We run car-body plants and maintain our own robots. We need a new floor-standing six-axis arm to handle body parts and carry spot-welding guns; control cabinets are bought separately.

1. Volume: 1,500 arms a year.
2. Payload 210 kg, with its centre of gravity up to 200 mm ahead of the tool face and 150 mm off its axis. Reach 2,700 mm from the upright axis to the wrist centre.
3. Speed: at least 75°/s on the three main axes, 90°/s on the first two wrist axes and 160°/s at the tool.
4. The arm must work all round its base with no dead sector. If control fails at full speed and full load, each main axis must be stopped mechanically.
5. Return to taught points within ±0.2 mm.
6. With the wrist straight, the front 800 mm must pass through a 400 mm round opening.
7. Tool face to ISO 9409-1-160-6-M10. Our floor plates have eight M24 anchors on a 940 mm circle, at 8° either side of 45°, 135°, 225° and 315°, with a 20 mm pin at each of those four angles.
8. Mass up to 1,500 kg, for our cranes.
9. Supply 400 V three-phase, 22 kW installed.
10. IP65, 10 to 55 °C, among weld dust and spatter.
11. 20,000 running hours before overhaul, at half the rated torque on average.
12. Our fitters must be able to change the wrist, any motor or the cable set with the base still bolted down. Taught programs must then run on without re-teaching.
13. Target price €30,000 per arm, without cabinet.

---

## What 210 kg at 2.7 m asks of the shoulder

The payload weighs 2,060 N. With the arm level, its centre of gravity lies about 2.81 m from the shoulder axis, A2, which makes 5.8 kN m. The arm's own parts add an estimated 5.5 kN m, so A2 must hold about 11.3 kN m. This load, the 400 mm opening and the full turn decide the layout.

| Choice | Option | Result |
|---|---|---|
| Holding A2 | Motor and reducer alone | Loses: 11.3 kN m on a 7 kN m reducer |
| | Coil spring in the same drum | Loses: 30 mm wire in a drum 520 mm long reaches 37 kN but starts near 20 kN. That gives about 0.9 kN m less help far back, where A2 has 0.5 to spare |
| | **Gas over oil** | Pulls 30 to 37 kN |
| Wrist motors | Beside the wrist | Loses: 33 kg moved 1.39 m outward adds 450 N m to A2, and a 142 mm motor beside the 246 mm nose reaches 265 mm from the axis |
| | **Behind the elbow** | Slim front; needs three long shafts |
| A1 motor | On the axis | Loses: it fills the cable way |
| | **Beside it, on a 24:96 gear pair** | Leaves a 90 mm cable way |
| A1 stop | Fixed pin | Loses: 50 mm dog plus 40 mm pin at 285 mm radius block 18°, leaving 342° |
| | **Pin on a slider** | ±185° |
| Link arm and forearm | Ductile iron | Loses: with the same walls, over two and a half times the mass, all of it carried by A2 |
| | **Cast aluminium** | Keeps A2's load at about 11.3 kN m |

## A gas cylinder that carries about half the weight

A drum swings on two trunnions on the column. Its rod is pinned to the link arm, 185 mm from A2 and 11° below square to the arm. The rod is therefore shortest with the link upright; leaning either way from there draws it out and presses oil against nitrogen in four 0.6 l accumulators. With a pin square to the arm, the gas would pull the wrong way with the link upright and the forearm behind, and A2 would need 4.4 + 30 × 0.047 = 5.8 kN m.

- Area: π/4 × (63² − 40²) = 1,860 mm². At 200 bar this pulls 37 kN.
- With the link arm level the lever is 179 mm, so the help is 37 × 0.179 = 6.6 kN m. A2 keeps about 4.7 kN m.
- The barrel has a 6 mm wall. At 330 bar its bore sees 33 × (37.5² + 31.5²)/(37.5² − 31.5²) = 191 MPa, which suits S355. A burst disc guards the circuit.

## Six axes from two motor sizes

The price aim argues for few variants: three 27 N m motors and three of 11 N m, all 3,000 rpm, with resolver and brake. There are no output encoders. Bought cycloidal reducers with their own main bearings also serve as the joints.

| Axis | Ratio | Speed, °/s | Must hold, N m | Drive gives | Reducer rating |
|---|---|---|---|---|---|
| A1 | 4 × 53 | 85 | no weight | 4,600 | 4,900 |
| A2 | 215 | 84 | 4,700 forward, 4,400 far back; with the forearm behind 4,400 upright and 4,600 at 25° forward, or 5,000 there at 55 °C | 4,900 | 7,000 |
| A3 | 215 | 84 | 4,400 | 4,900 | 4,900 |
| A4 | 179 | 100 | 1,000 | 1,400 | 1,400 |
| A5 | 163 | 110 | 1,000 | 1,300 | 1,300 |
| A6 | 97 | 184 | 310 | 750 | 800 |

Drive torque is stall torque × ratio × efficiency; for A2, 27 × 215 × 0.84. Holding torques include estimated arm masses.

The A1 gears have 0.2 mm of play at 144 mm radius. After the 53:1 reducer that is 0.026 mrad, or 0.08 mm at the tool face at full reach.

## Three shafts through one nose

The wrist motors stand in a row at 160 mm pitch. The middle one drives the innermost shaft, for A6. The others drive the A4 and A5 tubes by toothed belts. In the fork, bevel pairs and one belt in each cheek carry A5 and A6 on. The 16 mm A6 shaft sees about 25 N m at peak. It is thinnest in the 11.4 mm groove behind its splines: 25,000/288 = 87 MPa.

A wrist belt pulls 600 N on its shaft. The nearer bearing takes 600 × 74.5/50 = 894 N, for roughly 40,000 h at 1,000 rpm.

No wire enters the wrist. All three shafts plug into it by splines.

## Stopping a runaway arm

Steel tubes crush once and are replaced. Crush length is motion energy divided by buffer force less the drive's push; energies and pushes are estimates.

- A1: 4.8 kJ/(120 − 35 kN) = 56 of 70 mm
- A2 forward: 2.7/(130 − 78) = 52 of 70 mm; the 120 kN tube of A1 would crush 64
- A2 back: 2.7/(200 − 78) = 22 of 45 mm. The link leans back to 51°: from 56° it would have only 25 mm before it met the drum, and stopping 5° sooner gives 236 × 0.087 = 20.5 mm more at the tube, 236 mm from A2
- A3: 0.9/(100 − 75) = 36 of 55 mm

## What each piece is made of

At 1,500 a year, patterns and core boxes pay for themselves. Welded frames would need fixtures and stress relief before the same machining.

| Pieces | Material | Process and what it asks |
|---|---|---|
| Base, column, wrist fork | Ductile iron | Sand cast, milled; draft, 4 mm stock on most machined faces |
| Link arm, forearm, wrist housing, swing body, fork covers, connector box | A356 | Sand cast; main castings T6; long thread engagement |
| Motor plate | 6061-T6 | Laser cut, bored |
| Lids, drum cap, column cover | DC01 | Laser cut, the cover also bent; no tooling |
| Base band | S355 | Laser cut, rolled in two halves |
| Drum, trunnion ring, end plates | S355 | Sawn or cut, machined; ring welded on |
| Cylinder barrel, head | S355 | Turned, barrel honed, welded |
| Short shafts, pins, tool flange | 42CrMo4 | Turned; hard tracks where needles or fast seals run |
| A4 and A5 tubes | S355 | Precision tube, splines hobbed |
| A1 gears | 16MnCr5 | Hobbed, case-hardened, ground |
| Belt pulleys | 7075-T6 | Turned, grooves milled |

Motors, reducers, bevel gears, bearings, seals, belts, accumulators and buffers are bought.

## Cables that twist instead of dragging

One 38 mm set leaves the connector box behind the base and rises through A1. It twists over the 665 mm below the column's clamp: 185/0.665 = 278° per metre. Four motors' cables go on through the link arm to the elbow.

The gland and first clamp sit on the box. Taking off the box frees the base end, and the set is drawn out through a window in the base. Two pins put the box back in place, because it carries A1's zero notch.

## Building and repairing it

1. Fit the cable tube and sliding stop to the base. Bolt the A1 reducer under the column and lower both.
2. Add the A2 drive and link arm. Pin in the empty drum, fill it later, then fit the A1 motor.
3. Build the forearm on a bench and tension its belts while the rear is open. Hang it on the link arm.
4. Slide the wrist onto its splines while the shafts turn by hand. Fit sixteen M8 screws, then the wrist motors.
5. Fit the connector box with its finished cable set, close the covers, fill with oil and zero.

A wrist change therefore starts by taking off the tool, then the wrist motors. Each axis has a gauge whose pin enters a notch in the next link, so zero is found again mechanically.

## Check against the brief

The model that follows still lacks A2's higher ratio, the link arm's thicker stop lug and the strut's threads called for below, and can't be released without them.

- **Volume:** the processes suit 1,500 a year; capacity to be tested.
- **Payload:** missed in one pose at 55 °C, on estimated arm masses. A2's motor gives 4.9 kN m without end. With the forearm level behind, A2 needs 4.4 kN m with the link upright and 9.8 − 32.5 × 0.167 = 4.4 leaning fully back. At full reach forward it needs 11.3 − 37 × 0.179 = 4.7, which leaves almost no margin; at 10 °C the gas pulls about 3% less, and 11.3 − 36 × 0.179 = 4.9 leaves none. With the link 25° forward and the forearm level behind, the gas pulls the same way as the forearm: 4.4 − (11.3 − 4.4) × 0.42 + 30.5 × 0.102 = 4.6. At 55 °C the gas pulls about 12% more, and 1.5 + 34 × 0.102 = 5.0 is a little more than A2 can hold without end. A2 therefore needs a higher ratio: 75°/s allows up to 18,000/75 = 240, which gives 27 × 240 × 0.84 = 5.4 kN m. Catalogue stall torques usually hold only up to 40 °C, so the motors' torque at 55 °C must first be had from their maker, for A2 and A3 alike. A2's whole range must still be checked with weighed parts and with the gas at 10 and 55 °C.
- **Reach:** met, 350 + 1,250 + 1,101 = 2,701 mm.
- **Speeds:** met, lowest 84, 100 and 184°/s.
- **All-round work:** met, ±185°.
- **Mechanical stops:** missed in the link arm on estimated stress, the rest to be tested. Estimated stresses are up to 160 × 130/120 = 173 MPa in the link arm and 230 MPa in the column. Sand-cast A356-T6 is guaranteed to yield no lower than 165 MPa (ASTM B26), so the link arm's front stop lug must be thickened. The column's iron still needs a grade that yields well above its stress.
- **±0.2 mm:** to be tested.
- **400 mm opening:** met, about 340 mm round the fork's covers.
- **Tool face and anchors:** met. The flange has six M10 on a 160 mm circle, a 100 mm pilot and a 10 mm pin hole; the foot has eight 26 mm holes on 940 mm, 8° either side of the diagonals, and a 20 mm pin hole on each diagonal.
- **Mass:** met, 1,270 kg.
- **Supply:** met, 3 × 4.9 + 3 × 2.3 = 21.6 kW of rated motor power at 400 V. Losses come on top, so the draw over a working cycle must be worked out with the cabinet.
- **IP65 and 10 to 55 °C:** to be tested. Motors, gear rooms, forearm and connector box are sealed. The resolver board's exciter may reach 120 °C on the hottest day; it must be a part rated for more, or be cooled better. Resistance to spatter isn't shown: the conduit and outer seals need a proven material or guards.
- **20,000 h:** to be tested. The shortest estimated bearing life at normal duty is 27,000 h; at constant rated torque some wrist bearings fall to about 10,000 h.
- **Repair on the floor:** missed for the A2 and A3 motors. Every motor takes its brake with it, so a bolt-on strut must hold A2 or A3 before its motor comes off, and the castings must get threads that can carry it. The arm's pose, the strut's load and the places of its threads have to be worked out. The other changes are possible with the base bolted down, but the tool must come off before any wrist motor. Running on without re-teaching is to be tested.
- **Price:** not costed; suppliers' quotes must be added up against the €30,000. Sand castings, two motor sizes, no output encoders and laser-cut covers serve it.

One casting risk remains: a small shrink hole may form beside the forearm's stop lug, so the first castings are X-rayed there.

design.py (build123d, millimetres) builds the pieces and their assembly, and ends with product, the parts list, where each made piece names the folder of its shop programs. Its other words: bodies: what moves as one, the first standing still; joins: how the copies of a body hold; joints: a tree, each at 0 in the pose drawn; loops: pins that close a linkage; couples: gears, screws, belts and cables; followers: pushed along until they touch; springs: their two ends; order: each copy with the way it comes from, and how far; show: about six seconds of the product at work; stands: false if it is held, hung or bolted down; mounted: what a wall, door or bench holds; pushed: stays until it is moved on; yearly: how many are made in a year; spec: the ratings, loads, sizes and flows of such a product; drives: what moves each axis; tools: tool points with their payload; harnesses: wires and cables with their ends, holds and runs, cut to length; tolerances: datums, sizes and fits that matter, by piece. Part 1 of 6:

FILE: design.py
"""Six-axis industrial robot arm: 210 kg payload, 2700 mm reach, gas-over-oil counterbalance, in-line wrist."""
import math
from bisect import bisect
from collections import defaultdict, namedtuple
from functools import cache
from itertools import accumulate

from build123d import *


# ---- Axes. Each link has its own frame: x forward or along it, y to the robot's left.
SHOULDER_OUT, SHOULDER_UP = 350, 750
LINK_LENGTH = 1250
FOREARM_LENGTH, FOREARM_DROP = 1100, 55
HAND_LENGTH = 230
SLEW, LEAN, DIP, ROLL, BEND = -30, 21, 19, -90, 55
RANGES = {"A1": (-185, 185), "A2": (-51, 90), "A3": (-119, 155), "A4": (-350, 350), "A5": (-125, 125), "A6": (-350, 350)}
POSE = {"A1": SLEW, "A2": LEAN, "A3": 90 - LEAN + DIP, "A4": ROLL, "A5": BEND, "A6": 0}

BASE = Rot(0, 0, 180)
COLUMN = BASE * Rot(0, 0, SLEW)
LINK = COLUMN * Pos(SHOULDER_OUT, 0, SHOULDER_UP) * Rot(0, LEAN - 90, 0)
FOREARM = LINK * Pos(LINK_LENGTH, 0, 0) * Rot(0, POSE["A3"], 0)
FORK = FOREARM * Pos(FOREARM_LENGTH, 0, -FOREARM_DROP) * Rot(ROLL, 0, 0)
HAND = FORK * Rot(0, BEND, 0)

# ---- Shop standards
STOCK = 4  # machining stock on castings
DRAFT = 2
LEAD = 0.8  # lead-in of seats
BREAK, SHEET_BREAK, HEAVY_BREAK = 0.3, 0.2, 0.5  # cut edges that a hand meets are broken: in general, on sheet, and on the large castings
TIGHT, PRESS, SLIP = 0.01, 0.04, 0.04  # a shaft over its bearing, over its hub, or under its hole
SPIGOT_UNDER = 0.015  # the middle of h6, on motors and reducers
PITCH = {3: 0.5, 4: 0.7, 5: 0.8, 6: 1, 8: 1.25, 10: 1.5, 12: 1.75, 16: 2, 20: 2.5, 24: 3}
CLEAR = {3: 3.4, 4: 4.5, 5: 5.5, 6: 6.6, 8: 9, 10: 11, 12: 13.5, 16: 17.5, 20: 22, 24: 26}
HEAD = {3: 5.5, 4: 7, 5: 8.5, 6: 10, 8: 13, 10: 16, 12: 18, 16: 24, 20: 30}
SOCKET = {3: 2.5, 4: 3, 5: 4, 6: 5, 8: 6, 10: 8, 12: 10, 16: 14, 20: 17}
FINE_PITCH, DRILL_POINT = 1.5, 118
SEAL_CORD, SEAL_ROOM = 3, 2.4  # O-rings, free and fitted
PIN_LOCK, HUB_LOCK = (8, 16), (6, 8)  # set screws
PIN_SHANK, PIN_LENGTH = 14, 24  # locating pins
NUT = {16: (24, 14.8), 24: (36, 21.5)}
UP = (Align.CENTER, Align.CENTER, Align.MIN)
WAYS = {"+X": Vector(1, 0, 0), "-X": Vector(-1, 0, 0), "+Y": Vector(0, 1, 0), "-Y": Vector(0, -1, 0), "+Z": Vector(0, 0, 1), "-Z": Vector(0, 0, -1)}

# Machined features. "way" points out of the metal; a seat or flat is cleared from its floor up to "height".
Seat = namedtuple("Seat", "name way floor d height cored mouth", defaults=[0, None])  # mouth: height of a fit's lead-in
Flat = namedtuple("Flat", "name way floor length width height")
Holes = namedtuple("Holes", "name way points d depth kind sink through fine", defaults=["drill", None, False, False])  # sink: counterbore (d, height)
Groove = namedtuple("Groove", "name way floor d width height")
Round = namedtuple("Round", "start outside inside lead", defaults=[(), 0.5])  # steps as (diameter, up to z)
Key = namedtuple("Key", "width height sunk length")
Relief = namedtuple("Relief", "d start end")  # an undercut behind a thread
FLAT_CORNER = 11


def facing(way, origin=(0, 0, 0)):
    """The plane at origin that looks that way."""
    return Plane(origin, x_dir=(0, 1, 0) if "X" in way else (1, 0, 0), z_dir=WAYS[way])


def stand(way, origin=(0, 0, 0), turn=0):
    """Places a piece's z axis that way."""
    return facing(way, origin).location * Rot(0, 0, turn)


def point(frame, x=0, y=0, z=0):
    return (frame * Pos(x, y, z)).position


def heading(frame, x=0, y=0, z=0):
    return point(frame, x, y, z) - frame.position


def polar(radius, angle):
    return radius * math.cos(math.radians(angle)), radius * math.sin(math.radians(angle))


def spaced(count, start=0):
    return tuple(start + 360 * k / count for k in range(count))


def clustered(each, step, start=0):
    """Three groups of angles, one on each carrier post."""
    return tuple(a + step * (k - (each - 1) / 2) for a in spaced(3, start) for k in range(each))


def ring(frame, circle, angles, z=0):
    return [point(frame, *polar(circle / 2, a), z) for a in angles]


def rod(way, foot, d, height):
    return Solid.make_cylinder(d / 2, height, facing(way, foot))


def boss(way, top, d, height, draft=DRAFT):
    """A cast boss that is d across at its top and widens toward its foot."""
    return Solid.make_cone(d / 2 + height * math.tan(math.radians(draft)), d / 2, height, facing(way, Vector(top) - WAYS[way] * height))


def pad(way, top, length, width, height, corner=8, draft=DRAFT):
    """A cast pad with round corners that widens toward its foot."""
    grow = height * math.tan(math.radians(draft))
    with BuildPart() as part:
        for down, more in ((0, 0), (height, grow)):
            with BuildSketch(facing(way, top).offset(-down)):
                RectangleRounded(length + 2 * more, width + 2 * more, corner + more)
        loft(ruled=True)
    return part.part


def outline(corners):
    """A sketch from corners (u, v) or (u, v, radius)."""
    if sum(a[0] * b[1] - a[1] * b[0] for a, b in zip(corners, [*corners[1:], corners[0]])) < 0:
        corners = corners[::-1]
    with BuildSketch() as sketch:
        Polygon(*[c[:2] for c in corners], align=None)
        for c in corners:
            if len(c) > 2:
                fillet(sketch.vertices().sort_by_distance((*c[:2], 0))[0], c[2])
    return sketch.sketch


def prism(axis, corners, start, end):
    """An outline drawn in (y, z), (x, z) or (x, y), extruded along X, Y or Z."""
    plane = {"X": Plane.YZ.offset(start), "Y": Plane.XZ.offset(-end), "Z": Plane.XY.offset(start)}[axis]
    with BuildPart() as part:
        extrude(plane * outline(corners), end - start, dir=plane.z_dir)
    return part.part


def revolved(corners):
    """An outline drawn in (r, z), revolved about Z."""
    with BuildPart() as part:
        revolve(Plane.XZ * outline(corners), Axis.Z)
    return part.part


def contour(start, steps, lead, inside=False):
    """The (r, z) line of a stepped shaft or bore, with every standing edge chamfered."""
    side, line = -1 if inside else 1, []
    for k, (d, end) in enumerate(steps):
        rise = [side * (d - steps[n][0]) / 2 if 0 <= n < len(steps) else lead for n in (k - 1, k + 1)]
        first, last = (min(lead, r) if r > 0.2 else 0 for r in rise)
        line += [(d / 2 - side * first, start), (d / 2, start + first)] if first else [(d / 2, start)]
        line += [(d / 2, end - last), (d / 2 - side * last, end)] if last else [(d / 2, end)]
        start = end
    return [p for p, before in zip(line, [None, *line]) if before is None or math.dist(p, before) > 1e-6]


def turned(shape):
    """A stepped round piece about Z."""
    bore = contour(shape.start, shape.inside, shape.lead, True) if shape.inside else [(0, shape.start), (0, shape.outside[-1][1])]
    return revolved(contour(shape.start, shape.outside, shape.lead) + bore[::-1])


def sleeve(bore, d, start, end, lead=0):
    return turned(Round(start, [(d, end)], [(bore, end)], lead))


def relieved(shape, relief):
    with BuildPart() as part:
        add(turned(shape))
        add(sleeve(relief.d, 2 * relief.d, relief.start, relief.end), mode=Mode.SUBTRACT)
    return part.part


def spigot_seat(d):
    """The middle of H7."""
    return round(d + 0.0015 * math.sqrt(d), 2)


def pitch_of(holes):
    return FINE_PITCH if holes.fine else PITCH[holes.d]


def plug_holes(name, way, points, depth, sink=None):
    """Through holes M16x1.5 for screw plugs."""
    return Holes(name, way, points, 16, depth, "tap", sink, True, True)


def pin_lock(x, y, z, pin, top):
    """The hole from top down to a pin, for the set screw that locks it"""
    d, length = PIN_LOCK
    mouth = z + pin / 2 + length
    return [Holes("way to the set screw", "+Z", [(x, y, top)], CLEAR[d], top - mouth), Holes("set screw", "+Z", [(x, y, mouth)], d, length + 2, "tap", through=True)]


def cutters(features):
    """The solids that machined features take away."""
    solids = []
    for f in features:
        if isinstance(f, Seat):
            r = f.d / 2
            rim = [(r, f.mouth - LEAD), (r + LEAD, f.mouth), (r, f.mouth + LEAD)] if f.mouth else []
            top = max(f.height, f.mouth + 2 * LEAD) if f.mouth else f.height
            solids.append(stand(f.way, f.floor) * revolved([(0, 0), (r, 0), *rim, (r, top), (0, top)]))
        elif isinstance(f, Groove):
            solids.append(stand(f.way, f.floor) * sleeve(f.d - 2 * f.width, f.d, 0, f.height))
        elif isinstance(f, Flat):
            corners = [(u * f.length / 2, v * f.width / 2, FLAT_CORNER) for u, v in ((1, 1), (-1, 1), (-1, -1), (1, -1))]
            solids.append(stand(f.way, f.floor) * prism("Z", corners, 0, f.height))
        else:
            r, (sink, above) = f.d / 2, f.sink or (f.d, 0)
            wall = [(r, -f.depth), (0, -f.depth)]
            if f.kind == "tap" and not f.through:
                core, end = (f.d - pitch_of(f)) / 2, -f.depth - 3 * pitch_of(f)
                wall = [(r, -f.depth), (core, -f.depth), (core, end), (0, end)]
            mouth = [(0, above), (sink / 2, above), (sink / 2, 0), (r, 0)] if sink > f.d else [(0, above), (r, above)]
            hole = revolved(mouth + wall)
            solids += [stand(f.way, p) * hole for p in f.points]
    return solids


def machined(blank, features):
    """A blank with its faces and seats cut, and then its holes."""
    with BuildPart() as part:
        add(blank, clean=False)
        for holes in (False, True):
            if solids := cutters([f for f in features if isinstance(f, Holes) == holes]):
                add(solids, clean=False, mode=Mode.SUBTRACT)
    return part.part


@cache
def edge_sides(part):
    """The faces that meet at each edge."""
    sides = defaultdict(list)
    for face in part.faces():
        for edge in face.edges():
            sides[edge].append(face)
    return sides


def square_edges(part):
    """The edges where two faces meet at about a right angle."""
    return [e for e, faces in edge_sides(part).items() if len(faces) == 2 and abs(faces[0].normal_at(e @ 0.5).dot(faces[1].normal_at(e @ 0.5))) < 0.5]


def drilled_steps(features, name, bore):
    """What the drill's point cuts where the holes of that name step down to a bore."""
    return [Solid.make_cone(bore / 2, f.d / 2, rise, facing(f.way, Vector(p) - WAYS[f.way] * (f.depth + rise)))
            for f in features if f.name == name for p in f.points for rise in [(f.d - bore) / 2 / math.tan(math.radians(DRILL_POINT / 2))]]


def section(x, y0, y1, z0, z1, n):
    """A cast section across X, drafted both ways from z = 0. n: 2 an ellipse, 10 a box with round corners."""
    y, half, edges = (y0 + y1) / 2, (y1 - y0) / 2, []
    for high in (z1, z0):
        lean = min(math.tan(math.radians(1.5)) * abs(high), 0.6 * half)
        turns = [k * math.pi / 400 for k in range(401)]
        rise = [abs(math.sin(t)) ** (2 / n) if 0 < k < 400 else 0 for k, t in enumerate(turns)]
        unit = [Vector(math.copysign(abs(math.cos(t)) ** (2 / n), math.cos(t)), r) for t, r in zip(turns, rise)]
        fine = [Vector(x, y + (half - lean * u.Y) * u.X, high * u.Y) for u in unit]
        run = [0, *accumulate((b - a).length for a, b in zip(unit, unit[1:]))]
        spots = [(bisect(run, s := run[-1] * k / 24) - 1, s) for k in range(1, 24)]
        points = [fine[0], *(fine[i] + (fine[i + 1] - fine[i]) * ((s - run[i]) / (run[i + 1] - run[i])) for i, s in spots), fine[-1]]
        ways = [Vector(0, -lean, way * high) * (run[-1] / 24) for way in (1, -1)]
        edges.append(Edge.make_spline(points, ways, parameters=list(range(25)), scale=False))
    return Wire(edges)


def even(rows, count):
    """Rows at even steps, on curves that pass through the given ones and never overshoot them."""
    steps = [math.hypot(b[0] - a[0], max(abs(v - u) for u, v in zip(a[1:5], b[1:5]))) for a, b in zip(rows, rows[1:])]
    rates = [[(v - u) / h for u, v in zip(a, b)] for a, b, h in zip(rows, rows[1:], steps)]
    slopes = [rates[0], *([2 * p * q / (p + q) if p * q > 0 else 0 for p, q in zip(a, b)] for a, b in zip(rates, rates[1:])), rates[-1]]
    out = []
    for i in range(count):
        s, k = i * sum(steps) / (count - 1), 0
        while k < len(steps) - 1 and s > steps[k]:
            s, k = s - steps[k], k + 1
        t, h = s / steps[k], steps[k]
        out.append([(1 + 2 * t) * (1 - t) ** 2 * a + t * (1 - t) ** 2 * h * p + t * t * (3 - 2 * t) * b + t * t * (t - 1) * h * q
                    for a, b, p, q in zip(rows[k], rows[k + 1], slopes[k], slopes[k + 1])])
    return out


def body(rows, at=Plane.XY, count=24):
    """A smooth solid along X through rows (x, y0, y1, z0, z1, n)."""
    return Solid.make_loft([at * section(*row) for row in even(rows, count)])


Motor = namedtuple("Motor", "square length spigot circle screw shaft reach key")
MAIN_MOTOR = Motor(190, 240, 180, 215, 12, 32, 58, Key(10, 8, 5, 40))
WRIST_MOTOR = Motor(142, 205, 110, 130, 8, 24, 50, Key(8, 7, 4, 32))
MOTOR_FLANGE, MOTOR_SPIGOT, STATOR_SHARE, ROTOR_SHARE = 14, 4, 0.73, 0.5
SOCKET_OUT, SOCKET_APART, SOCKET_FROM_END = 34, 22, 62  # the angled power and resolver sockets

# z = 0 is the case's mounting face. back: its spigot; thick: its flange; nose: its end; out: the carrier's face.
Reducer = namedtuple("Reducer", "flange body carrier back thick nose out case_circle case_angles case_screw circle angles screw bore hub cranks")
A1_GEAR = Reducer(520, 440, 370, 12, 55, 150, 165, 482, spaced(24, 7.5), 16, 310, clustered(6, 12), 16, 108, 160, 270)
A2_GEAR = Reducer(400, 345, 290, 35, 45, 80, 90, 373, spaced(24, 7.5), 12, 220, clustered(5, 15, 60), 16, 32, 52, 164)
A3_GEAR = Reducer(335, 285, 236, 35, 40, 70, 80, 311, spaced(24, 7.5), 12, 186, clustered(5, 18), 16, 32, 48, 136)
A4_GEAR = Reducer(210, 174, 146, 62, 25, 50, 58, 192, spaced(16, 11.25), 8, 120, spaced(12, 15), 10, 53, 66, 0)
A5_GEAR = Reducer(224, 188, 146, 18, 22, 38, 43, 206, clustered(6, 15, 60), 8, 100, spaced(12, 15), 10, 15, 30, 0)
A6_GEAR = Reducer(194, 158, 130, 18, 22, 38, 43, 176, spaced(16, 11.25), 8, 76, spaced(10, 18), 10, 15, 30, 0)
ECCENTRIC = 1.5
OIL_PORTS = {A1_GEAR: [stand("+Y", (0, A1_GEAR.body / 2 - 1, A1_GEAR.nose - 15))],
             A3_GEAR: [Rot(0, 0, a) * stand("+Y", (0, A3_GEAR.flange / 2 - 5, A3_GEAR.thick / 2)) for a in spaced(2)]}
SEALED_SPIGOT = MOTOR_SPIGOT + SEAL_ROOM

A1_FACE, A2_FACE, A3_FACE, A4_FACE, A5_FACE, A6_FACE = 300, -30, -95, 747, 52, 160
A1_AT = stand("-Z", (0, 0, A1_FACE))  # in the column
A2_AT = stand("-Y", (SHOULDER_OUT, A2_FACE, SHOULDER_UP))  # in the column
A2_OUT = stand("-Y", (0, A2_FACE, 0))  # the same, in the link arm
A3_AT = stand("-Y", (0, A3_FACE, 0))  # in the forearm
A3_OUT = stand("-Y", (LINK_LENGTH, A3_FACE, 0))  # the same, in the link arm
A4_AT = stand("+X", (A4_FACE, 0, -FOREARM_DROP))  # in the forearm
A4_OUT = stand("+X", (A4_FACE - FOREARM_LENGTH, 0, 0))  # the same, in the fork
A5_AT = stand("+Y", (0, A5_FACE, 0))  # in the swing body and in the fork
A6_AT = stand("+X", (A6_FACE, 0, 0))  # in the swing body

GROMMET_HOLE, HARNESS_D, GLAND_THREAD = 56, 38, 50
CLAMP_SCREWS, CLAMP_HALF = 52, 29  # DIN 3015-1, group 5
ROLLER_D, ROLLER_HEIGHT, ROLLER_THROW, ELBOW_ASIDE, WRIST_ASIDE = 60, 31, 5, 16, 14  # eccentric belt tensioners
SLEEVE_SEAT, SLEEVE_NOSE, SLEEVE_D, SLEEVE_CIRCLE, SLEEVE_ANGLES = 101, 12, 55, 68, spaced(4, 45)  # the sleeves of the wrist drive's short shafts
TRUNNION_D, LINK_PIN_D = 30, 35

# End stops of A1 to A3. A buffer is struck end-on. It stops the loaded arm and the rotor from full speed, while the drive's peak torque and the weight push on:
# A1 brings 4.8 kJ and 35 kN, and crushes 56 mm; A2 2.7 kJ and 78 kN, 52 mm; A3 0.9 kJ and 75 kN, 36 mm.
# Leaning back, the link arm has only 45 mm before it meets the drum, so a harder buffer stops it in 22.
Buffer = namedtuple("Buffer", "length kn stroke")
MAIN_BUFFER, FRONT_BUFFER, BACK_BUFFER, A3_BUFFER = Buffer(100, 120, 70), Buffer(100, 130, 70), Buffer(70, 200, 45), Buffer(80, 100, 55)
BUFFER_D, BUFFER_STUD, LUG_D, A2_LUG_DS = 50, 18, 70, (94, 78)
BUFFER_THREAD = Holes("buffer", "+Z", [(0, 0, 0)], 12, 22, "tap")
Stop = namedtuple("Stop", "radius half y lug_radius")  # a block with a buffer on each side, half degrees from its middle
A2_STOP, A3_STOP = Stop(236, 8, -85, 258), Stop(200, 10.5, -145, 222)

# Zeroing: at these angles a probe presses each gauge's pin into a notch in the next link, which lies GAUGE_REACH under the gauge's seat.
ZEROING = {"A1": 0, "A2": -28, "A3": 90, "A4": 0, "A5": 0, "A6": 0}
GAUGE_REACH, GAUGE_EAR, GAUGE_BUSH = 18, 12, (4, 7, 8)  # a drill bush DIN 179 guides the pin, and another is the notch
BRACKET_FOOT, BRACKET_REACH, BRACKET_SCREWS = 106, 71, (-8, 8)  # the gauges of A4 and A6 reach over their reducers


def gauge_hole(way, at, depth=GAUGE_EAR, sink=None):
    return Holes("gauge", way, [at], 12, depth, "tap", sink, True)


def notch_hole(way, at, sink=(24, STOCK)):
    return Holes("notch", way, [at], *GAUGE_BUSH[1:], "ream", sink)


def stop_block(stop, levels):
    """The block about the y axis, through levels (y, how far it flares there)."""
    with BuildPart() as block:
        loft([Plane.XZ.offset(-y) * outline([(x, z + v * flare, 3) for u, v in ((1, 1), (-1, 1), (-1, -1), (1, -1)) for x, z in [polar(stop.radius + u * (BUFFER_D / 2 + 3), v * stop.half)]])
              for y, flare in levels], ruled=True)
    return block.part


def buffer_seats(at, stop):
    return [at * Rot(0, -s * stop.half, 0) * stand(way, (stop.radius, stop.y, 0)) for way, s in (("+Z", 1), ("-Z", -1))]


def case_ring(at, gear, z=0):
    return ring(at, gear.case_circle, gear.case_angles, z)


def carrier_ring(at, gear, beyond=0):
    return ring(at, gear.circle, gear.angles, gear.out + beyond)


def motor_ring(at, motor, z=0):
    return ring(at, motor.circle, spaced(4, 45), z)


# ---- Base frame
FOOT_D, FOOT_FLAT, FOOT_THICK, PLINTH_TOP = 1000, 442, 35, 105
BAND_FOOT_R, BAND_TOP_R, BAND_TOP, BAND_SHEET = 435, 405, 308, 2
BAND_SLOPE = (BAND_FOOT_R - BAND_TOP_R) / (BAND_TOP - PLINTH_TOP)
BAND_SCREW_UP, BAND_SCREW_ANGLES = 116, [side + a for side in spaced(2, 90) for a in (-56, 0, 56)]
DECK_TOP = 127
BASE_SEAT = A1_FACE - A1_GEAR.out
BASE_CEILING, RIB_FOOT = 95, 8
ANCHOR_CIRCLE, ANCHOR_ANGLES = 940, [a + s for a in spaced(4, 45) for s in (-8, 8)]
TRUNK_UP, TRUNK_WINDOW = 58, (112, 80)  # where the harness leaves the connector box: its gland and clamp pass through this window
# The trailing stop lets A1 pass a full turn: the column's dog pushes it along a slideway onto one buffer or the other
SLIDE_X, SLIDE_FLOOR, SLIDE_TRAVEL, SLIDER, STOP_PIN = -285, 130, 73, (60, 120, 50), (40, 100)
SLIDE_TOP, SLIDE_SIZE = SLIDE_FLOOR + SLIDER[2] + 0.5, (116, 340)
GIB, GIB_ASIDE, GIB_SCREWS = (40, 300, 12), 43, (-105, -35, 35, 105)
ABUTMENT, ABUTMENT_THICK, A1_BUFFER_UP = SLIDER[1] / 2 + SLIDE_TRAVEL + MAIN_BUFFER.length, 44, 156
A1_DOWEL = -115
BOX_SCREWS = [(-FOOT_FLAT, y, z) for y in (-70, 70) for z in (36, 80)]
BOX_DOWELS = [(-FOOT_FLAT, y, TRUNK_UP) for y in (-70, 170)]  # the box carries A1's zeroing notch, so a round and a diamond pin put it back within 0.02
BASE_DRAINS = Holes("drain holes", "+Z", ring(Pos(), 750, [s * a for s in (-1, 1) for a in (10, 35, 55, 90, 122, 170)], DECK_TOP), 8, 20)
BASE_CUTS = [
    Seat("sole", "-Z", (0, 0, 0), FOOT_D + 14, STOCK, 810),
    Seat("underside of the pedestal", "-Z", (0, 0, BASE_CEILING), 344, STOCK, 86),
    Seat("top of the pedestal", "+Z", (0, 0, BASE_SEAT + 6), 410, STOCK, 340),
    Seat("A1 carrier seat", "+Z", (0, 0, BASE_SEAT), spigot_seat(A1_GEAR.carrier), 6, 86, 6),
    Seat("O-ring recess", "+Z", (0, 0, BASE_SEAT - SEAL_ROOM), MAIN_MOTOR.spigot, SEAL_ROOM, 86),
    Seat("cable tube seat", "+Z", (0, 0, BASE_SEAT - 25), 104, 25 - SEAL_ROOM, 86, 25 - SEAL_ROOM),
    *[Flat("outlet", "-Z", (20 - FOOT_FLAT, s * 100, 8), 84, 24, 8) for s in (-1, 1)],
    Flat("top of the slideway", "+Z", (SLIDE_X, 0, SLIDE_TOP), SLIDE_SIZE[0] + 10, SLIDE_SIZE[1] + 10, STOCK),
    Flat("slideway", "+Z", (SLIDE_X, 0, SLIDE_FLOOR), SLIDER[0] + 1, 2 * ABUTMENT - 12, SLIDE_TOP - SLIDE_FLOOR),
    *[Flat("buffer seat", "+Z", (SLIDE_X, s * (ABUTMENT - 12), SLIDE_FLOOR), 100, 24, 56) for s in (-1, 1)],
    Flat("connector box face", "+Z", (-FOOT_FLAT - 12, 0, 10), 24, 500, PLINTH_TOP - 10),
    Holes("A1 carrier screws", "+Z", carrier_ring(A1_AT, A1_GEAR), CLEAR[16], BASE_SEAT - BASE_CEILING),
    Holes("anchor holes", "+Z", ring(Pos(), ANCHOR_CIRCLE, ANCHOR_ANGLES, FOOT_THICK - STOCK), CLEAR[24], FOOT_THICK - STOCK, sink=(46, STOCK + 1)),
    Holes("locating pin holes", "+Z", ring(Pos(), ANCHOR_CIRCLE, spaced(4, 45), FOOT_THICK), 20, FOOT_THICK, "ream"),
    Holes("carrier dowels", "+Z", [point(A1_AT, A1_DOWEL, 0, A1_GEAR.out)], 8, 16, "ream"),
    Holes("gib screws", "+Z", [(SLIDE_X + s * GIB_ASIDE, y, SLIDE_TOP) for s in (-1, 1) for y in GIB_SCREWS], 10, 22, "tap"),
    *[hole for way, s in (("+Y", 1), ("-Y", -1)) for hole in (
        Holes("way to the buffer's thread", way, [(SLIDE_X, s * (ABUTMENT + ABUTMENT_THICK + 3), A1_BUFFER_UP)], 12.2, ABUTMENT_THICK + 3 - BUFFER_THREAD.depth),
        Holes("buffer", way, [(SLIDE_X, s * (ABUTMENT + BUFFER_THREAD.depth), A1_BUFFER_UP)], 12, BUFFER_THREAD.depth, "tap", through=True))],
    Holes("connector box screws", "-X", BOX_SCREWS, 8, 16, "tap"),
    Holes("connector box dowels", "-X", BOX_DOWELS, 8, PIN_SHANK, "ream"),
    BASE_DRAINS,
]


def on_band(angle, z):
    return Rot(0, 0, angle) * Pos(BAND_FOOT_R - BAND_SLOPE * (z - PLINTH_TOP), 0, z) * Rot(0, 90 - math.degrees(math.atan(BAND_SLOPE)), 0)


BAND_SCREWS = [on_band(a, BAND_SCREW_UP) for a in BAND_SCREW_ANGLES]
BAND_THREAD = Holes("band screw", "+Z", [(0, 0, -BAND_SHEET)], 6, 12, "tap")


def within_flats(flat, start, end):
    """What lies inside the base's flats at both sides and at the rear."""
    return pad("+Z", (200, 0, end), 2 * flat + 400, 2 * flat, end - start, draft=1.5)


@cache
def base_room():
    """A ring wall stands under the pedestal, and eight ribs tie it to the skirt"""
    with BuildPart() as hollow:
        add(revolved([(0, -10), (432, -10), (412, DECK_TOP - 12, 12), (206, DECK_TOP - 12, 16), (202, RIB_FOOT, 5), (180, RIB_FOOT, 5), (177, BASE_CEILING - STOCK, 4), (0, BASE_CEILING - STOCK)]))
        add(within_flats(FOOT_FLAT - 32, -10, DECK_TOP), mode=Mode.INTERSECT)
        with BuildSketch(Plane.XY.offset(DECK_TOP)):
            with PolarLocations(0, 8, 22.5):
                add(outline([(190, -34), (222, -9, 40), (450, -9), (450, 9), (222, 9, 40), (190, 34)]))
        extrude(amount=RIB_FOOT + 6 - DECK_TOP, taper=1.2, mode=Mode.SUBTRACT)
        add(pad("-Z", (SLIDE_X, 0, DECK_TOP - 30), 84, 2 * (ABUTMENT + ABUTMENT_THICK), 24, 20), mode=Mode.SUBTRACT)
        add(prism("X", [(-40, -10), (40, -10), (37, 68, 34), (-37, 68, 34)], -215, -165))  # arch over the harness
        add(boss("+Z", (0, 0, BASE_SEAT + 40), 88, 100, 1))
        add(pad("-X", (-FOOT_FLAT - 10, 0, TRUNK_UP), *TRUNK_WINDOW, 55, 10, 0))
    return hollow.part


@cache
def base_skin():
    register = BAND_FOOT_R - BAND_SHEET - 0.3
    with BuildPart() as base:
        add(revolved([(0, -STOCK), (FOOT_D / 2, -STOCK), (FOOT_D / 2 - 2, FOOT_THICK + 10, 12), (BAND_FOOT_R + 12, PLINTH_TOP, 8), (register, PLINTH_TOP),
                      (register - BAND_SLOPE * (DECK_TOP - PLINTH_TOP), DECK_TOP), (202, DECK_TOP, 4), (200, BASE_SEAT + 6 + STOCK), (181, BASE_SEAT + 6 + STOCK),
                      (180, BASE_SEAT + STOCK), (0, BASE_SEAT + STOCK)]))
        add(within_flats(FOOT_FLAT + 1, -STOCK, 160), mode=Mode.INTERSECT)
        for angle in spaced(4, 45):
            add(Rot(0, 0, angle) * pad("-Z", (BAND_FOOT_R + 66, 0, FOOT_THICK), 120, 270, 80, 30, 3), mode=Mode.SUBTRACT)
        add(pad("+Z", (SLIDE_X, 0, SLIDE_FLOOR + STOCK), SLIDER[0] - 4, 2 * ABUTMENT, 14))
        add(pad("+Z", (SLIDE_X, 0, SLIDE_FLOOR + STOCK), SLIDER[0] + 20, SLIDE_SIZE[1] - 4, 14))
        for s in (-1, 1):
            add(pad("+Z", (SLIDE_X + s * (SLIDE_SIZE[0] / 2 - 15), 0, SLIDE_TOP + STOCK), 30, SLIDE_SIZE[1], 60))
            add(pad("+Z", (SLIDE_X, s * (ABUTMENT + (ABUTMENT_THICK - STOCK) / 2), A1_BUFFER_UP + 30), 70, ABUTMENT_THICK + STOCK, 61, 14))
    return base.part


def make_base_frame():
    with BuildPart() as base:
        add(machined(base_skin() - base_room(), BASE_CUTS))
        add([place * cutters([BAND_THREAD])[0] for place in BAND_SCREWS], mode=Mode.SUBTRACT)
    return base.part


# ---- Rotating column
COLUMN_FOOT, COLUMN_R, COLUMN_FLOOR, COLUMN_WALL = 312, 403, 328, 12
HOOD_R, WINDOW_D, TUB_REAR, TUB_KNEE, TUB_TOP = 222, 344, -432, 445, 655
HOOD_PLAN = [(-520, 218), (-260, 262), (0, 278), (350, 238), (720, 130)]
HOOD_LEAN = [(290, 0), (540, 1), (790, 19), (1040, 70)]
MAIN_WALL = (A2_FACE - STOCK, -18)
GEAR_ROOF, A1_MOTOR_FACE, A2_MOTOR_FACE = 364, 378, 38
A1_SEAT_DEPTH = 20  # the bore runs out into the gear room, past the pinion's lower edge
A1_MODULE, A1_PINION_TEETH, A1_WHEEL_TEETH, A1_MOTOR_ANGLE = 3, 24, 96, 135
A1_MOTOR_XY = polar(A1_MODULE * (A1_PINION_TEETH + A1_WHEEL_TEETH) / 2, A1_MOTOR_ANGLE)
A1_MOTOR_AT = stand("-Z", (*A1_MOTOR_XY, A1_MOTOR_FACE), 180)
A2_MOTOR_AT = stand("-Y", (SHOULDER_OUT, A2_MOTOR_FACE, SHOULDER_UP), 180)
TRUNNION_X, DRUM_Y, TRUNNION_UP, TRUNNION_HALF = -340, -228, 617, 188
EAR_INNER, EAR_OUTER, EAR_BOSSES = DRUM_Y - TRUNNION_HALF - 3, -455, -468
A2_STOP_ANGLE, A2_GAUGE_R, A2_NOTCH_Y = 90 - ZEROING["A2"], 284, -117
A2_BLOCK = Pos(SHOULDER_OUT, 0, SHOULDER_UP) * Rot(0, -A2_STOP_ANGLE, 0)
A1_GAUGE, A2_GAUGE = Vector(-458, -50, 326), point(A2_BLOCK, A2_GAUGE_R, A2_NOTCH_Y + GAUGE_REACH)
HOOD_PAD = Vector(SHOULDER_OUT - 16, A2_FACE, SHOULDER_UP + 228)
TRUNK_CLAMP = Vector(12, MAIN_WALL[1], 705)
COLUMN_GROMMET = Vector(315, MAIN_WALL[0], 415)
LIFTING_SPOTS = [(x, z) for x in (-70, 90) for z in (458, 632)]
HOOD_BOSS, EAR_SCREWS, EAR_LEDGE = Vector(200, 238, 895), (-328, -180), 490
CORNER_BOSS, EAR_FEET = Vector(-403, 208, TUB_TOP + 8), [(-365, 368), (-325, 358), (-245, 342), (-205, 335)]
LIP, LIP_TOP = [(-40, -445), (35, EAR_BOSSES, 80), (90, EAR_BOSSES, 80), (165, -450, 45), (165, -362)], 370
PORT = Vector(-368, 262, 385)
PORT_SCREWS = [PORT + Vector(u, 0, v) for u in (-48, 48) for v in (-52, 52)]
COVER_SCREWS = [(TUB_REAR, y, z) for y in (-20, 192) for z in (475, 608)]
COLUMN_DRAINS = Holes("drain holes", "+Z", ring(Pos(), 700, (-90, -72, -54, -36, -18, 54, 72, 90, 108, 126, 170), COLUMN_FLOOR), 8, 20, sink=(8, 4))
COLUMN_DATUMS = Holes("clamping holes", "-Y", [*(HOOD_PAD + (x, 0, 8) for x in (-6, 34)), (-385, EAR_BOSSES, 678), *((x, EAR_OUTER, 678) for x in (-358, -327))], 8, 90, sink=(8, 4))
COLUMN_CUTS = [
    Seat("A1 case face", "-Z", (0, 0, A1_FACE), 545, STOCK, 420),
    Seat("A1 case spigot", "-Z", (0, 0, A1_FACE + A1_SEAT_DEPTH), spigot_seat(A1_GEAR.body), A1_SEAT_DEPTH, 420, A1_SEAT_DEPTH),
    Seat("cable tube seal", "-Z", (0, 0, GEAR_ROOF - 4), 120, 12, 100, 12),
    Holes("A1 case screws", "-Z", case_ring(A1_AT, A1_GEAR), 16, 30, "tap"),
    Flat("A1 motor face", "+Z", (*A1_MOTOR_XY, A1_MOTOR_FACE), 194, 194, STOCK),
    Seat("A1 motor spigot", "+Z", (*A1_MOTOR_XY, A1_MOTOR_FACE - SEALED_SPIGOT), spigot_seat(MAIN_MOTOR.spigot), SEALED_SPIGOT, 80, SEALED_SPIGOT),
    Holes("A1 motor screws", "+Z", motor_ring(A1_MOTOR_AT, MAIN_MOTOR), 12, 19, "tap"),
    plug_holes("A1 oil filler", "+Z", [(60, -150, GEAR_ROOF - 1)], 16, (26, 3)),
    Seat("A2 case face", "-Y", (SHOULDER_OUT, A2_FACE, SHOULDER_UP), 404, STOCK, 325),
    Seat("A2 case spigot", "-Y", (SHOULDER_OUT, A2_FACE + 38, SHOULDER_UP), spigot_seat(A2_GEAR.body), 38, 325, 38),
    Holes("A2 case screws", "-Y", case_ring(A2_AT, A2_GEAR), 12, 24, "tap"),
    gauge_hole("-Z", A1_GAUGE - (0, 0, GAUGE_EAR)),
    gauge_hole("-Y", A2_GAUGE - (0, GAUGE_EAR, 0)),
    Holes("harness clamp screws", "-Y", [(TRUNK_CLAMP.X + s * CLAMP_SCREWS / 2, MAIN_WALL[0], TRUNK_CLAMP.Z) for s in (-1, 1)], 6, 16, "tap", through=True),
    Holes("grommet hole", "-Y", [COLUMN_GROMMET], GROMMET_HOLE, 20),
    Holes("outer trunnion", "-Y", [(TRUNNION_X, EAR_OUTER + 5, TRUNNION_UP)], TRUNNION_D, 34, "ream", (66, 6)),
    Holes("lifting pocket screws, ear", "-Y", [(x, EAR_BOSSES + 2, 462) for x in EAR_SCREWS], 16, 24, "tap", (30, 3)),
    Holes("dress pack screw, ear", "-Y", [(-290, EAR_OUTER - 3, 478)], 8, 16, "tap"),
    Holes("dress pack screw, hood", "+Y", [HOOD_BOSS], 10, 18, "tap"),
    Seat("A2 motor face", "+Y", (SHOULDER_OUT, A2_MOTOR_FACE, SHOULDER_UP), 270, STOCK, 60),
    Seat("A2 motor spigot", "+Y", (SHOULDER_OUT, A2_MOTOR_FACE - SEALED_SPIGOT, SHOULDER_UP), spigot_seat(MAIN_MOTOR.spigot), SEALED_SPIGOT, 60, SEALED_SPIGOT),
    Flat("port face", "+Y", PORT, 122, 138, STOCK),
    Holes("A2 motor screws", "+Y", motor_ring(A2_MOTOR_AT, MAIN_MOTOR), 12, 19, "tap"),
    plug_holes("A2 oil plugs", "+Y", [(SHOULDER_OUT, A2_MOTOR_FACE, SHOULDER_UP + s * 120) for s in (-1, 1)], 30),
    Holes("port plate screws", "+Y", PORT_SCREWS, 6, 12, "tap"),
    Holes("inner trunnion, through its access hole", "+Y", [(TRUNNION_X, 255, TRUNNION_UP)], TRUNNION_D, 296, "ream"),
    *[cut for y, top in ((EAR_INNER - 17, 700), (sum(MAIN_WALL) / 2, 662)) for cut in pin_lock(TRUNNION_X, y, TRUNNION_UP, TRUNNION_D, top)],
    Holes("lifting pocket screws, hood", "+Y", [(x, 268, z) for x, z in LIFTING_SPOTS], 16, 26, "tap", (26, 12), True),
    Holes("cover screws", "-X", COVER_SCREWS, 6, 12, "tap"),
    COLUMN_DRAINS,
    COLUMN_DATUMS,
]


def hood_side(y, inset):
    """The hood's side outline at y: up from the deck's rim, round A2, and down to the rear."""
    r, foot, rear = HOOD_R - inset, COLUMN_FLOOR if inset else COLUMN_FOOT + 1, TUB_REAR + 1.5 * inset
    toe = math.sqrt((COLUMN_R - 6) ** 2 - y ** 2) - inset
    chin, crown, nape = (Vector(SHOULDER_OUT, SHOULDER_UP) + Vector(polar(r, a)) for a in (-38, 50, 138))
    with BuildLine() as side:
        Spline((toe, foot), chin, tangents=[polar(1, 82), polar(1, 52)])
        ThreePointArc(chin, crown, nape)
        Spline(nape, (-70, 700 - inset), (rear + 20, TUB_TOP - inset), tangents=[polar(1, 228), polar(1, 182)])
        Polyline((rear + 20, TUB_TOP - inset), (rear, TUB_TOP - 20 - inset), (rear, TUB_KNEE + 2), (rear + 32, foot), (toe, foot))
    return Plane.XZ.offset(-y) * side.wire()


def hood_limits(inset):
    """What lies inside the hood's outer face, which tapers to both ends and leans in toward the top."""
    plans = []
    for z, lean in HOOD_LEAN:
        with BuildLine() as plan:
            side = Spline(*[(x, y - inset - lean) for x, y in HOOD_PLAN])
            Polyline(side @ 1, (HOOD_PLAN[-1][0], -60), (HOOD_PLAN[0][0], -60), side @ 0)
        plans.append(Pos(0, 0, z) * plan.wire())
    return Solid.make_loft(plans)


@cache
def column_casting():
    shoulder = Vector(SHOULDER_OUT, 0, SHOULDER_UP)
    with BuildPart() as trough:
        add(Solid.make_loft([hood_side(y, COLUMN_WALL) for y in (MAIN_WALL[1], 90, 190, 285)]))
        add(prism("Z", [(-385, MAIN_WALL[1]), (230, MAIN_WALL[1]), (230, 290), (-385, 290)], 560, 1030))
        add(hood_limits(COLUMN_WALL + 1), mode=Mode.INTERSECT)
        add(rod("+Y", shoulder - Vector(0, 30, 0), 2 * HOOD_R - 6, 330), mode=Mode.SUBTRACT)
    with BuildPart() as motor_room:
        add(stand("+Y", shoulder) * revolved([(0, A2_MOTOR_FACE + STOCK), (HOOD_R - 14, A2_MOTOR_FACE + STOCK, 20), (HOOD_R - 14, 300), (0, 300)]))
        add(hood_limits(COLUMN_WALL + 4), mode=Mode.INTERSECT)
        add(rod("+Y", shoulder + Vector(0, 100, 0), WINDOW_D, 200))
    with BuildPart() as hood:
        add(Solid.make_loft([hood_side(y, 0) for y in (MAIN_WALL[0], 80, 190, 290)]))
        add(hood_limits(0), mode=Mode.INTERSECT)
        fillet([e for e in hood.edges() if min(v.Y for v in e.vertices()) > 100 and e.center().Z > COLUMN_FLOOR], 9)
        add(trough.part, mode=Mode.SUBTRACT)
        add(motor_room.part, mode=Mode.SUBTRACT)
        fillet(hood.faces().sort_by_distance((0, 400, 500))[0].inner_wires()[0].edges(), 8)
        add(prism("Z", [(120, 60, 25), (330, 60, 25), (330, 190, 25), (120, 190, 25)], 500, 680), mode=Mode.SUBTRACT)  # way for the A2 cables
        add(prism("X", [(2, 380, 20), (172, 380, 20), (172, 590, 20), (2, 590, 20)], -450, -380), mode=Mode.SUBTRACT)
        add(pad("+Y", PORT + Vector(0, STOCK, 0), 116, 132, 42, 10, 0))
        add(rod("-Y", PORT + Vector(0, STOCK, 0), 78, 48), mode=Mode.SUBTRACT)
        add(pad("+Y", (-182, 290, 375), 128, 70, 28, 6, 0) & hood_limits(-3))  # for the rating plate
        add(pad("+Y", (8, 290, 545), 236, 226, 26, 14, 0) & hood_limits(-2))  # for a lifting pocket
        add([boss("-Y", (x, 244, z), 34, 22, 8) for x, z in LIFTING_SPOTS])
    with BuildPart() as cradle:
        add(prism("Z", [(-402, -30), (-385, -230, 300), (-432, -410, 20), (-432, EAR_OUTER, 10), (-10, EAR_OUTER, 200), (150, -365), (150, -30)], COLUMN_FOOT + 1, 720))
        add(prism("Y", [(-440, 300), (160, 300), (160, 380), (-80, 385, 120), (-325, 698, 25), (-402, 698, 15), (-440, 400)], -470, -20), mode=Mode.INTERSECT)
        fillet([e for e in cradle.edges() if min(v.Z for v in e.vertices()) > 375 and max(v.Y for v in e.vertices()) < -360], 6)
        add(revolved([(0, COLUMN_FOOT), (COLUMN_R - 8, COLUMN_FOOT), (640, 405), (640, 720), (0, 720)]), mode=Mode.INTERSECT)
        add(prism("X", [(EAR_INNER, 420, 15), (-10, 420), (-10, 730), (EAR_INNER, 730)], -450, 170), mode=Mode.SUBTRACT)
    with BuildPart() as dish:
        add(prism("Z", [(-362, -10), (-362, EAR_INNER + 1, 30), (-120, EAR_INNER + 1, 100), (-15, EAR_OUTER + 16, 100), (170, -335), (170, -10)], 320, 440))
        add(revolved([(0, COLUMN_FLOOR), (COLUMN_R - 12, COLUMN_FLOOR), (640, 423), (640, 450), (0, 450)]), mode=Mode.INTERSECT)
    with BuildPart() as scoop:
        with Locations((TRUNNION_X, DRUM_Y, TRUNNION_UP)):
            Sphere(268, rotation=(90, 0, 0))
            Box(600, 2 * TRUNNION_HALF, 600, mode=Mode.INTERSECT)
    with BuildPart() as rim:
        add(revolved([(COLUMN_R - 14, COLUMN_FLOOR), (COLUMN_R, COLUMN_FLOOR), (COLUMN_R - 2, 384, 4), (COLUMN_R - 12, 384, 4)]))
        add(prism("Z", [(140, -30), (140, -420), (420, -420), (420, -30)], 300, 400), mode=Mode.INTERSECT)
    with BuildPart() as lip:
        add(prism("Z", LIP, LIP_TOP - 12, LIP_TOP + 9))
        add(prism("Z", [(x - 7, y + 9, *corner) for x, y, *corner in LIP], LIP_TOP, LIP_TOP + 9), mode=Mode.SUBTRACT)
    with BuildPart() as column:
        add(cradle.part)
        add([dish.part, scoop.part], mode=Mode.SUBTRACT)
        add(hood.part)
        add(revolved([(0, A1_FACE - STOCK), (264, A1_FACE - STOCK), (266, COLUMN_FOOT, 5), (COLUMN_R, COLUMN_FOOT), (COLUMN_R, COLUMN_FLOOR),
                      (266, COLUMN_FLOOR), (263, GEAR_ROOF, 5), (0, GEAR_ROOF)]))
        add(rim.part)
        add(lip.part)
        add(pad("+Z", (*A1_MOTOR_XY, A1_MOTOR_FACE + STOCK), 186, 186, 56, 16, 0))
        add(A2_BLOCK * stop_block(A2_STOP, [(A2_GAUGE.Y - GAUGE_EAR, 0), (-56, 0), (-30, 24), (30, 24)]))
        add(A2_BLOCK * pad("+Y", (A2_GAUGE_R - 16, A2_GAUGE.Y, 0), 60, 28, GAUGE_EAR, 13, 0))
        add(pad("+Z", A1_GAUGE + (32, 0, 0), 92, 28, GAUGE_EAR, 13, 0))
        add(pad("-Y", HOOD_PAD + Vector(0, 1 - STOCK, 0), 104, 36, 90, 8, 0))
        add(prism("Y", [(-418, 402, 6), (-132, 402, 6), (-176, EAR_LEDGE, 6), (-414, EAR_LEDGE, 6)], EAR_OUTER - 3, EAR_OUTER + 2))  # the ear is cast on, not screwed on
        add([boss("-Y", (-385, EAR_BOSSES, 678), 18, 17, 12), *(pad("-Y", (x, EAR_BOSSES, 462), 40, 48, 17, 14, 6) for x in EAR_SCREWS)])
        add([pad("-X", (x, y, z), 22, height, 30, 6, 5) for x, y, z, height in ((-410, -70, 366, 92), (-430, -350, 392, 46))])  # ribs on the cradle's rear
        add([boss("+Y", HOOD_BOSS, 38, 40, 3), boss("+Z", CORNER_BOSS, 28, 16, 8)])
        add([boss("-Z", (x, (EAR_INNER + EAR_OUTER) / 2, z), 20, 22, 5) for x, z in EAR_FEET])
        add(rod("+Y", (TRUNNION_X, 2 * DRUM_Y - EAR_INNER, TRUNNION_UP), 70, EAR_INNER - EAR_OUTER - 5))
        add(revolved([(0, 290), (216, 290), (216, A1_FACE + 14), (223, A1_FACE + 16), (223, GEAR_ROOF - 16, 3), (53, GEAR_ROOF - 16), (53, 380), (0, 380)]), mode=Mode.SUBTRACT)
        add(prism("Y", [(-64, GEAR_ROOF), (64, GEAR_ROOF), (64, 470, 50), (-64, 470, 50)], -40, -10), mode=Mode.SUBTRACT)  # arch over the cable tube
        add([rod("-Y", shoulder + Vector(0, A2_FACE + 38, 0), A2_GEAR.body - 2 * STOCK, 50), rod("+Y", shoulder, 64, 50), rod("+Z", (*A1_MOTOR_XY, 330), 90, 60)], mode=Mode.SUBTRACT)
    return column.part


def make_rotating_column():
    with BuildPart() as column:
        add(machined(column_casting(), COLUMN_CUTS), clean=False)
        add([place * cutters([BUFFER_THREAD])[0] for place in buffer_seats(A2_BLOCK, A2_STOP)], clean=False, mode=Mode.SUBTRACT)
    return column.part


# ---- Link arm: z points to its rear. Rows are x, outer y, inner y, front z, rear z, fullness.
LOWER_HUB_R, UPPER_HUB_R, LINK_WALL = 215, 160, 18
LINK_ROWS = [
    *[(-polar(LOWER_HUB_R, a)[0], -335 + polar(70, a)[0], -116, -polar(LOWER_HUB_R, a)[1], polar(LOWER_HUB_R, a)[1], 12) for a in (6, 20, 35, 50, 70, 90)],
    (150, -380, -116, -188, 165, 12), (290, -403, -126, -152, 128, 12), (500, -418, -150, -127, 114, 12), (730, -411, -174, -116, 110, 12),
    (950, -380, -184, -114, 110, 12), (1100, -333, -178, -132, 132, 12),
    *[(LINK_LENGTH + polar(UPPER_HUB_R, a)[0], -288 + polar(20, a)[0], -171, -polar(UPPER_HUB_R, a)[1], polar(UPPER_HUB_R, a)[1], 12) for a in (90, 70, 50, 35, 20, 6)],
]
LINK_ROOM = [(x, y0 + LINK_WALL, y1 - LINK_WALL, z0 + LINK_WALL, z1 - LINK_WALL, 8)
             for x, y0, y1, z0, z1, _ in [(20, -341, -116, -213, 213, 0), (85, -360, -116, -203, 190, 0), *LINK_ROWS[6:12], (1150, -316, -176, -143, 143, 0)]]
LOWER_FLOOR, UPPER_FLOOR = -160, -215
CRANK, PIN_DROP = 185, 11  # from A2 to the counterbalance pin, and its degrees below square to the arm: the rod is shortest with the link upright
PIN_X, PIN_Z = polar(CRANK, 90 + PIN_DROP)
LUG_OUTER, EYE_SLOT = -322, 56
A2_LUGS = [(A2_STOP_ANGLE - 90 + end + s * (A2_STOP.half + math.degrees(math.asin((buffer.length + d / 2) / A2_STOP.lug_radius)) + 1), d)
           for end, s, buffer, d in zip(RANGES["A2"], (-1, 1), (BACK_BUFFER, FRONT_BUFFER), A2_LUG_DS)]  # they meet their buffers one degree past the range
A3_BLOCK = Pos(LINK_LENGTH, 0, 0) * Rot(0, 180, 0)
A3_LUG, A3_LUG_TOP = Rot(0, -sum(RANGES["A3"]) / 2, 0), -170  # one lug of the forearm serves both ends
A3_NOTCH = point(A3_LUG, 200, A3_LUG_TOP)
A3_EAR = Pos(LINK_LENGTH, 0, 0) * Rot(0, ZEROING["A3"], 0) * A3_LUG * Pos(200, A3_LUG_TOP - GAUGE_REACH, 0)
LINK_GROMMETS = [Vector(150, -312, -20), Vector(1065, -282, 0)]
LINK_PADS, LINK_BOSSES = [(235, -410), (1010, -382)], [(x, -426, -60) for x in (550, 700)]
A2_DOWEL, A3_DOWEL = -75, -85
A3_OUTER_ROW = (220, clustered(4, 18))  # a second row of smaller screws in the A3 carrier
CORE_VENT, CORE_VENT_D = Vector(800, -180, -20), 37
LINK_HOLD = [Holes("clamping holes", "-Y", [*LINK_BOSSES, (-185, -184, 0)], 8, 72),
             Holes("clamping holes", "+Y", [(550, -153, -60), (700, -169, -60)], 8, 40)]

LINK_CUTS = [
    Seat("lower hub face", "+Y", point(A2_OUT, z=A2_GEAR.out - 8), 340, STOCK, 270),
    Seat("A2 carrier seat", "+Y", point(A2_OUT, z=A2_GEAR.out), spigot_seat(A2_GEAR.carrier), 8, 100, 8),
    Seat("upper hub face", "+Y", point(A3_OUT, z=A3_GEAR.out - 8), 290, STOCK, 215),
    Seat("A3 carrier seat", "+Y", point(A3_OUT, z=A3_GEAR.out), spigot_seat(A3_GEAR.carrier), 8, 100, 8),
    notch_hole("+Y", (A2_GAUGE_R, A2_NOTCH_Y, 0)),
    gauge_hole("-Y", A3_EAR.position),
    Holes("core vent", "+Y", [CORE_VENT], CORE_VENT_D, 30, sink=(CORE_VENT_D, 10)),
    Seat("lower screw face", "-Y", (0, LOWER_FLOOR, 0), 250, STOCK, 105),
    Seat("upper screw face", "-Y", (LINK_LENGTH, UPPER_FLOOR, 0), 237, STOCK, 105),
    Seat("pin head recess", "-Y", (PIN_X, LUG_OUTER + 10, PIN_Z), 56, 30),
    Holes("A2 carrier screws", "+Y", carrier_ring(A2_OUT, A2_GEAR), CLEAR[16], 44),
    Holes("A3 carrier screws", "+Y", carrier_ring(A3_OUT, A3_GEAR), CLEAR[16], 44),
    Holes("A3 outer screws", "+Y", ring(A3_OUT, *A3_OUTER_ROW, A3_GEAR.out), CLEAR[8], 44),
    Holes("counterbalance pin", "-Y", [(PIN_X, LUG_OUTER + 10, PIN_Z)], LINK_PIN_D, 198, "ream"),
    *pin_lock(PIN_X, LUG_OUTER + 30, PIN_Z, LINK_PIN_D, PIN_Z + 55),
    Holes("dress pack screws", "-Y", [(x, y, z) for x, y in LINK_PADS for z in (-35, 35)], 8, 10, "tap", (14, 8)),
    Holes("carrier dowels", "+Y", [point(A2_OUT, A2_DOWEL, 0, A2_GEAR.out), point(A3_OUT, A3_DOWEL, 0, A3_GEAR.out)], 8, 16, "ream"),
    *LINK_HOLD,
]


@cache
def link_body():
    """The link arm's flowing body, with the two clamp pads on its outer face."""
    with BuildPart() as link:
        add(body(LINK_ROWS, count=48))
        for x, y in LINK_PADS:
            for way in ("+Z", "-Z"):
                add(pad(way, Vector(x, y + 19, 0) + WAYS[way] * 52, 32, 40, 52, 4))
    return link.part


@cache
def link_skin():
    pin = Vector(PIN_X, 0, PIN_Z)
    with BuildPart() as link:
        add(link_body())
        add(prism("Z", [(-260, -182), (-30, -182, 70), (60, -330, 150), (135, -420), (-260, -420)], -260, CRANK - 58), mode=Mode.SUBTRACT)
        add(prism("Z", [(-260, -182), (0, -182), (0, -420), (-260, -420)], CRANK - 60, 260), mode=Mode.SUBTRACT)
        add(stand("-Y", pin) * revolved([(0, 124), (54, 124, 8), (54, -LUG_OUTER, 10), (0, -LUG_OUTER)]))
        add(stand("-Y") * revolved([(0, -LOWER_FLOOR - 12), (54, -LOWER_FLOOR - 12, 4), (58, STOCK - LOWER_FLOOR), (139, STOCK - LOWER_FLOOR, 5), (146, 430), (0, 430)]), mode=Mode.SUBTRACT)
        add(prism("Y", [(PIN_X + x, PIN_Z + z, *corner) for x, z, *corner in [(-80, -75), (25, -58, 45), (75, 0, 40), (190, 40), (190, 80), (-80, 80)]],
                  DRUM_Y - EYE_SLOT / 2, DRUM_Y + EYE_SLOT / 2), mode=Mode.SUBTRACT)
        with BuildSketch(facing("-Y", (LINK_LENGTH, UPPER_FLOOR - STOCK, 0))):
            Circle(122)
            add(outline([polar(121, 130), (LINK_GROMMETS[1].X - LINK_LENGTH, 45, 14), (LINK_GROMMETS[1].X - LINK_LENGTH, -45, 14), polar(121, -130)]))
        extrude(amount=200, mode=Mode.SUBTRACT)
        add(boss("+Y", (LINK_LENGTH, UPPER_FLOOR + 12, 0), 108, 20, 12), mode=Mode.SUBTRACT)
        for at, gear in ((A2_OUT, A2_GEAR), (A3_OUT, A3_GEAR)):
            r, top = gear.carrier / 2, gear.out - 8 - STOCK
            add(at * revolved([(0, gear.out + 20), (r + 22, gear.out + 20), (r + 18, top), (0, top)]))
            add(at * revolved([(0, top - 1), (r - STOCK, top - 1), (r - STOCK - 1, gear.out - STOCK), (56, gear.out - STOCK), (54, gear.out + 4), (0, gear.out + 4)]), mode=Mode.SUBTRACT)
        with BuildSketch(Plane.XZ.offset(110)):  # pockets in the hub's inner face
            SlotArc(Edge.make_circle(185, start_angle=192, end_angle=260), 30)
            with Locations(polar(185, 73), polar(185, 123)):
                Circle(15)
        extrude(amount=54, mode=Mode.SUBTRACT)
        for angle, d in A2_LUGS:
            r, lug = d / 2, Rot(0, -angle, 0) * Pos(A2_STOP.lug_radius, -122, 0)
            add(lug * prism("Y", [(2 * r + 14, 0, r + 7), *((2 * r + 14 + x, z) for x, z in (polar(200, 150), polar(200, 210)))], -58, 0))
            add(lug * stand("+Y") * revolved([(0, 0), (r + 6, 0), (r, 6, 10), (r, 64, 5), (0, 64)]))
            add(lug * boss("-Y", (0, -30, 0), 22, 96), mode=Mode.SUBTRACT)
        add(A3_BLOCK * stop_block(A3_STOP, [(-119, 0), (-171, 0), (-190, 16)]) - rod("-Y", A3_OUT.position, A3_GEAR.flange + 2 * STOCK, 100))  # hollowed round the A3 case
        add([boss("-Y", at, 28, 22, 12) for at in LINK_BOSSES])
        for start, span, rim, mode in ((-12, 16, [(-12, -180), (6, -184, 3), (6, -244, 5), (-12, -250)], Mode.ADD),  # a pad and a shallow step in the upper hub's rim
                                       (42, 32, [(-5, -160), (12, -160), (12, -300), (-5, -300)], Mode.SUBTRACT)):
            revolve(Pos(LINK_LENGTH, 0, 0) * Rot(0, -start, 0) * Pos(UPPER_HUB_R, 0) * outline(rim), Axis((LINK_LENGTH, 0, 0), (0, -1, 0)), span, mode=mode)
        add([boss("+Y", (A2_GAUGE_R, A2_NOTCH_Y + STOCK, 0), 20, 20, 10), A3_EAR * pad("-Y", (-26, 0, 0), 80, 30, GAUGE_EAR, 14, 0)])
        add([rod("-X", LINK_GROMMETS[0], 76, 30), rod("-Y", pin - Vector(0, 100, 0), 27, 240)], mode=Mode.SUBTRACT)
    return link.part
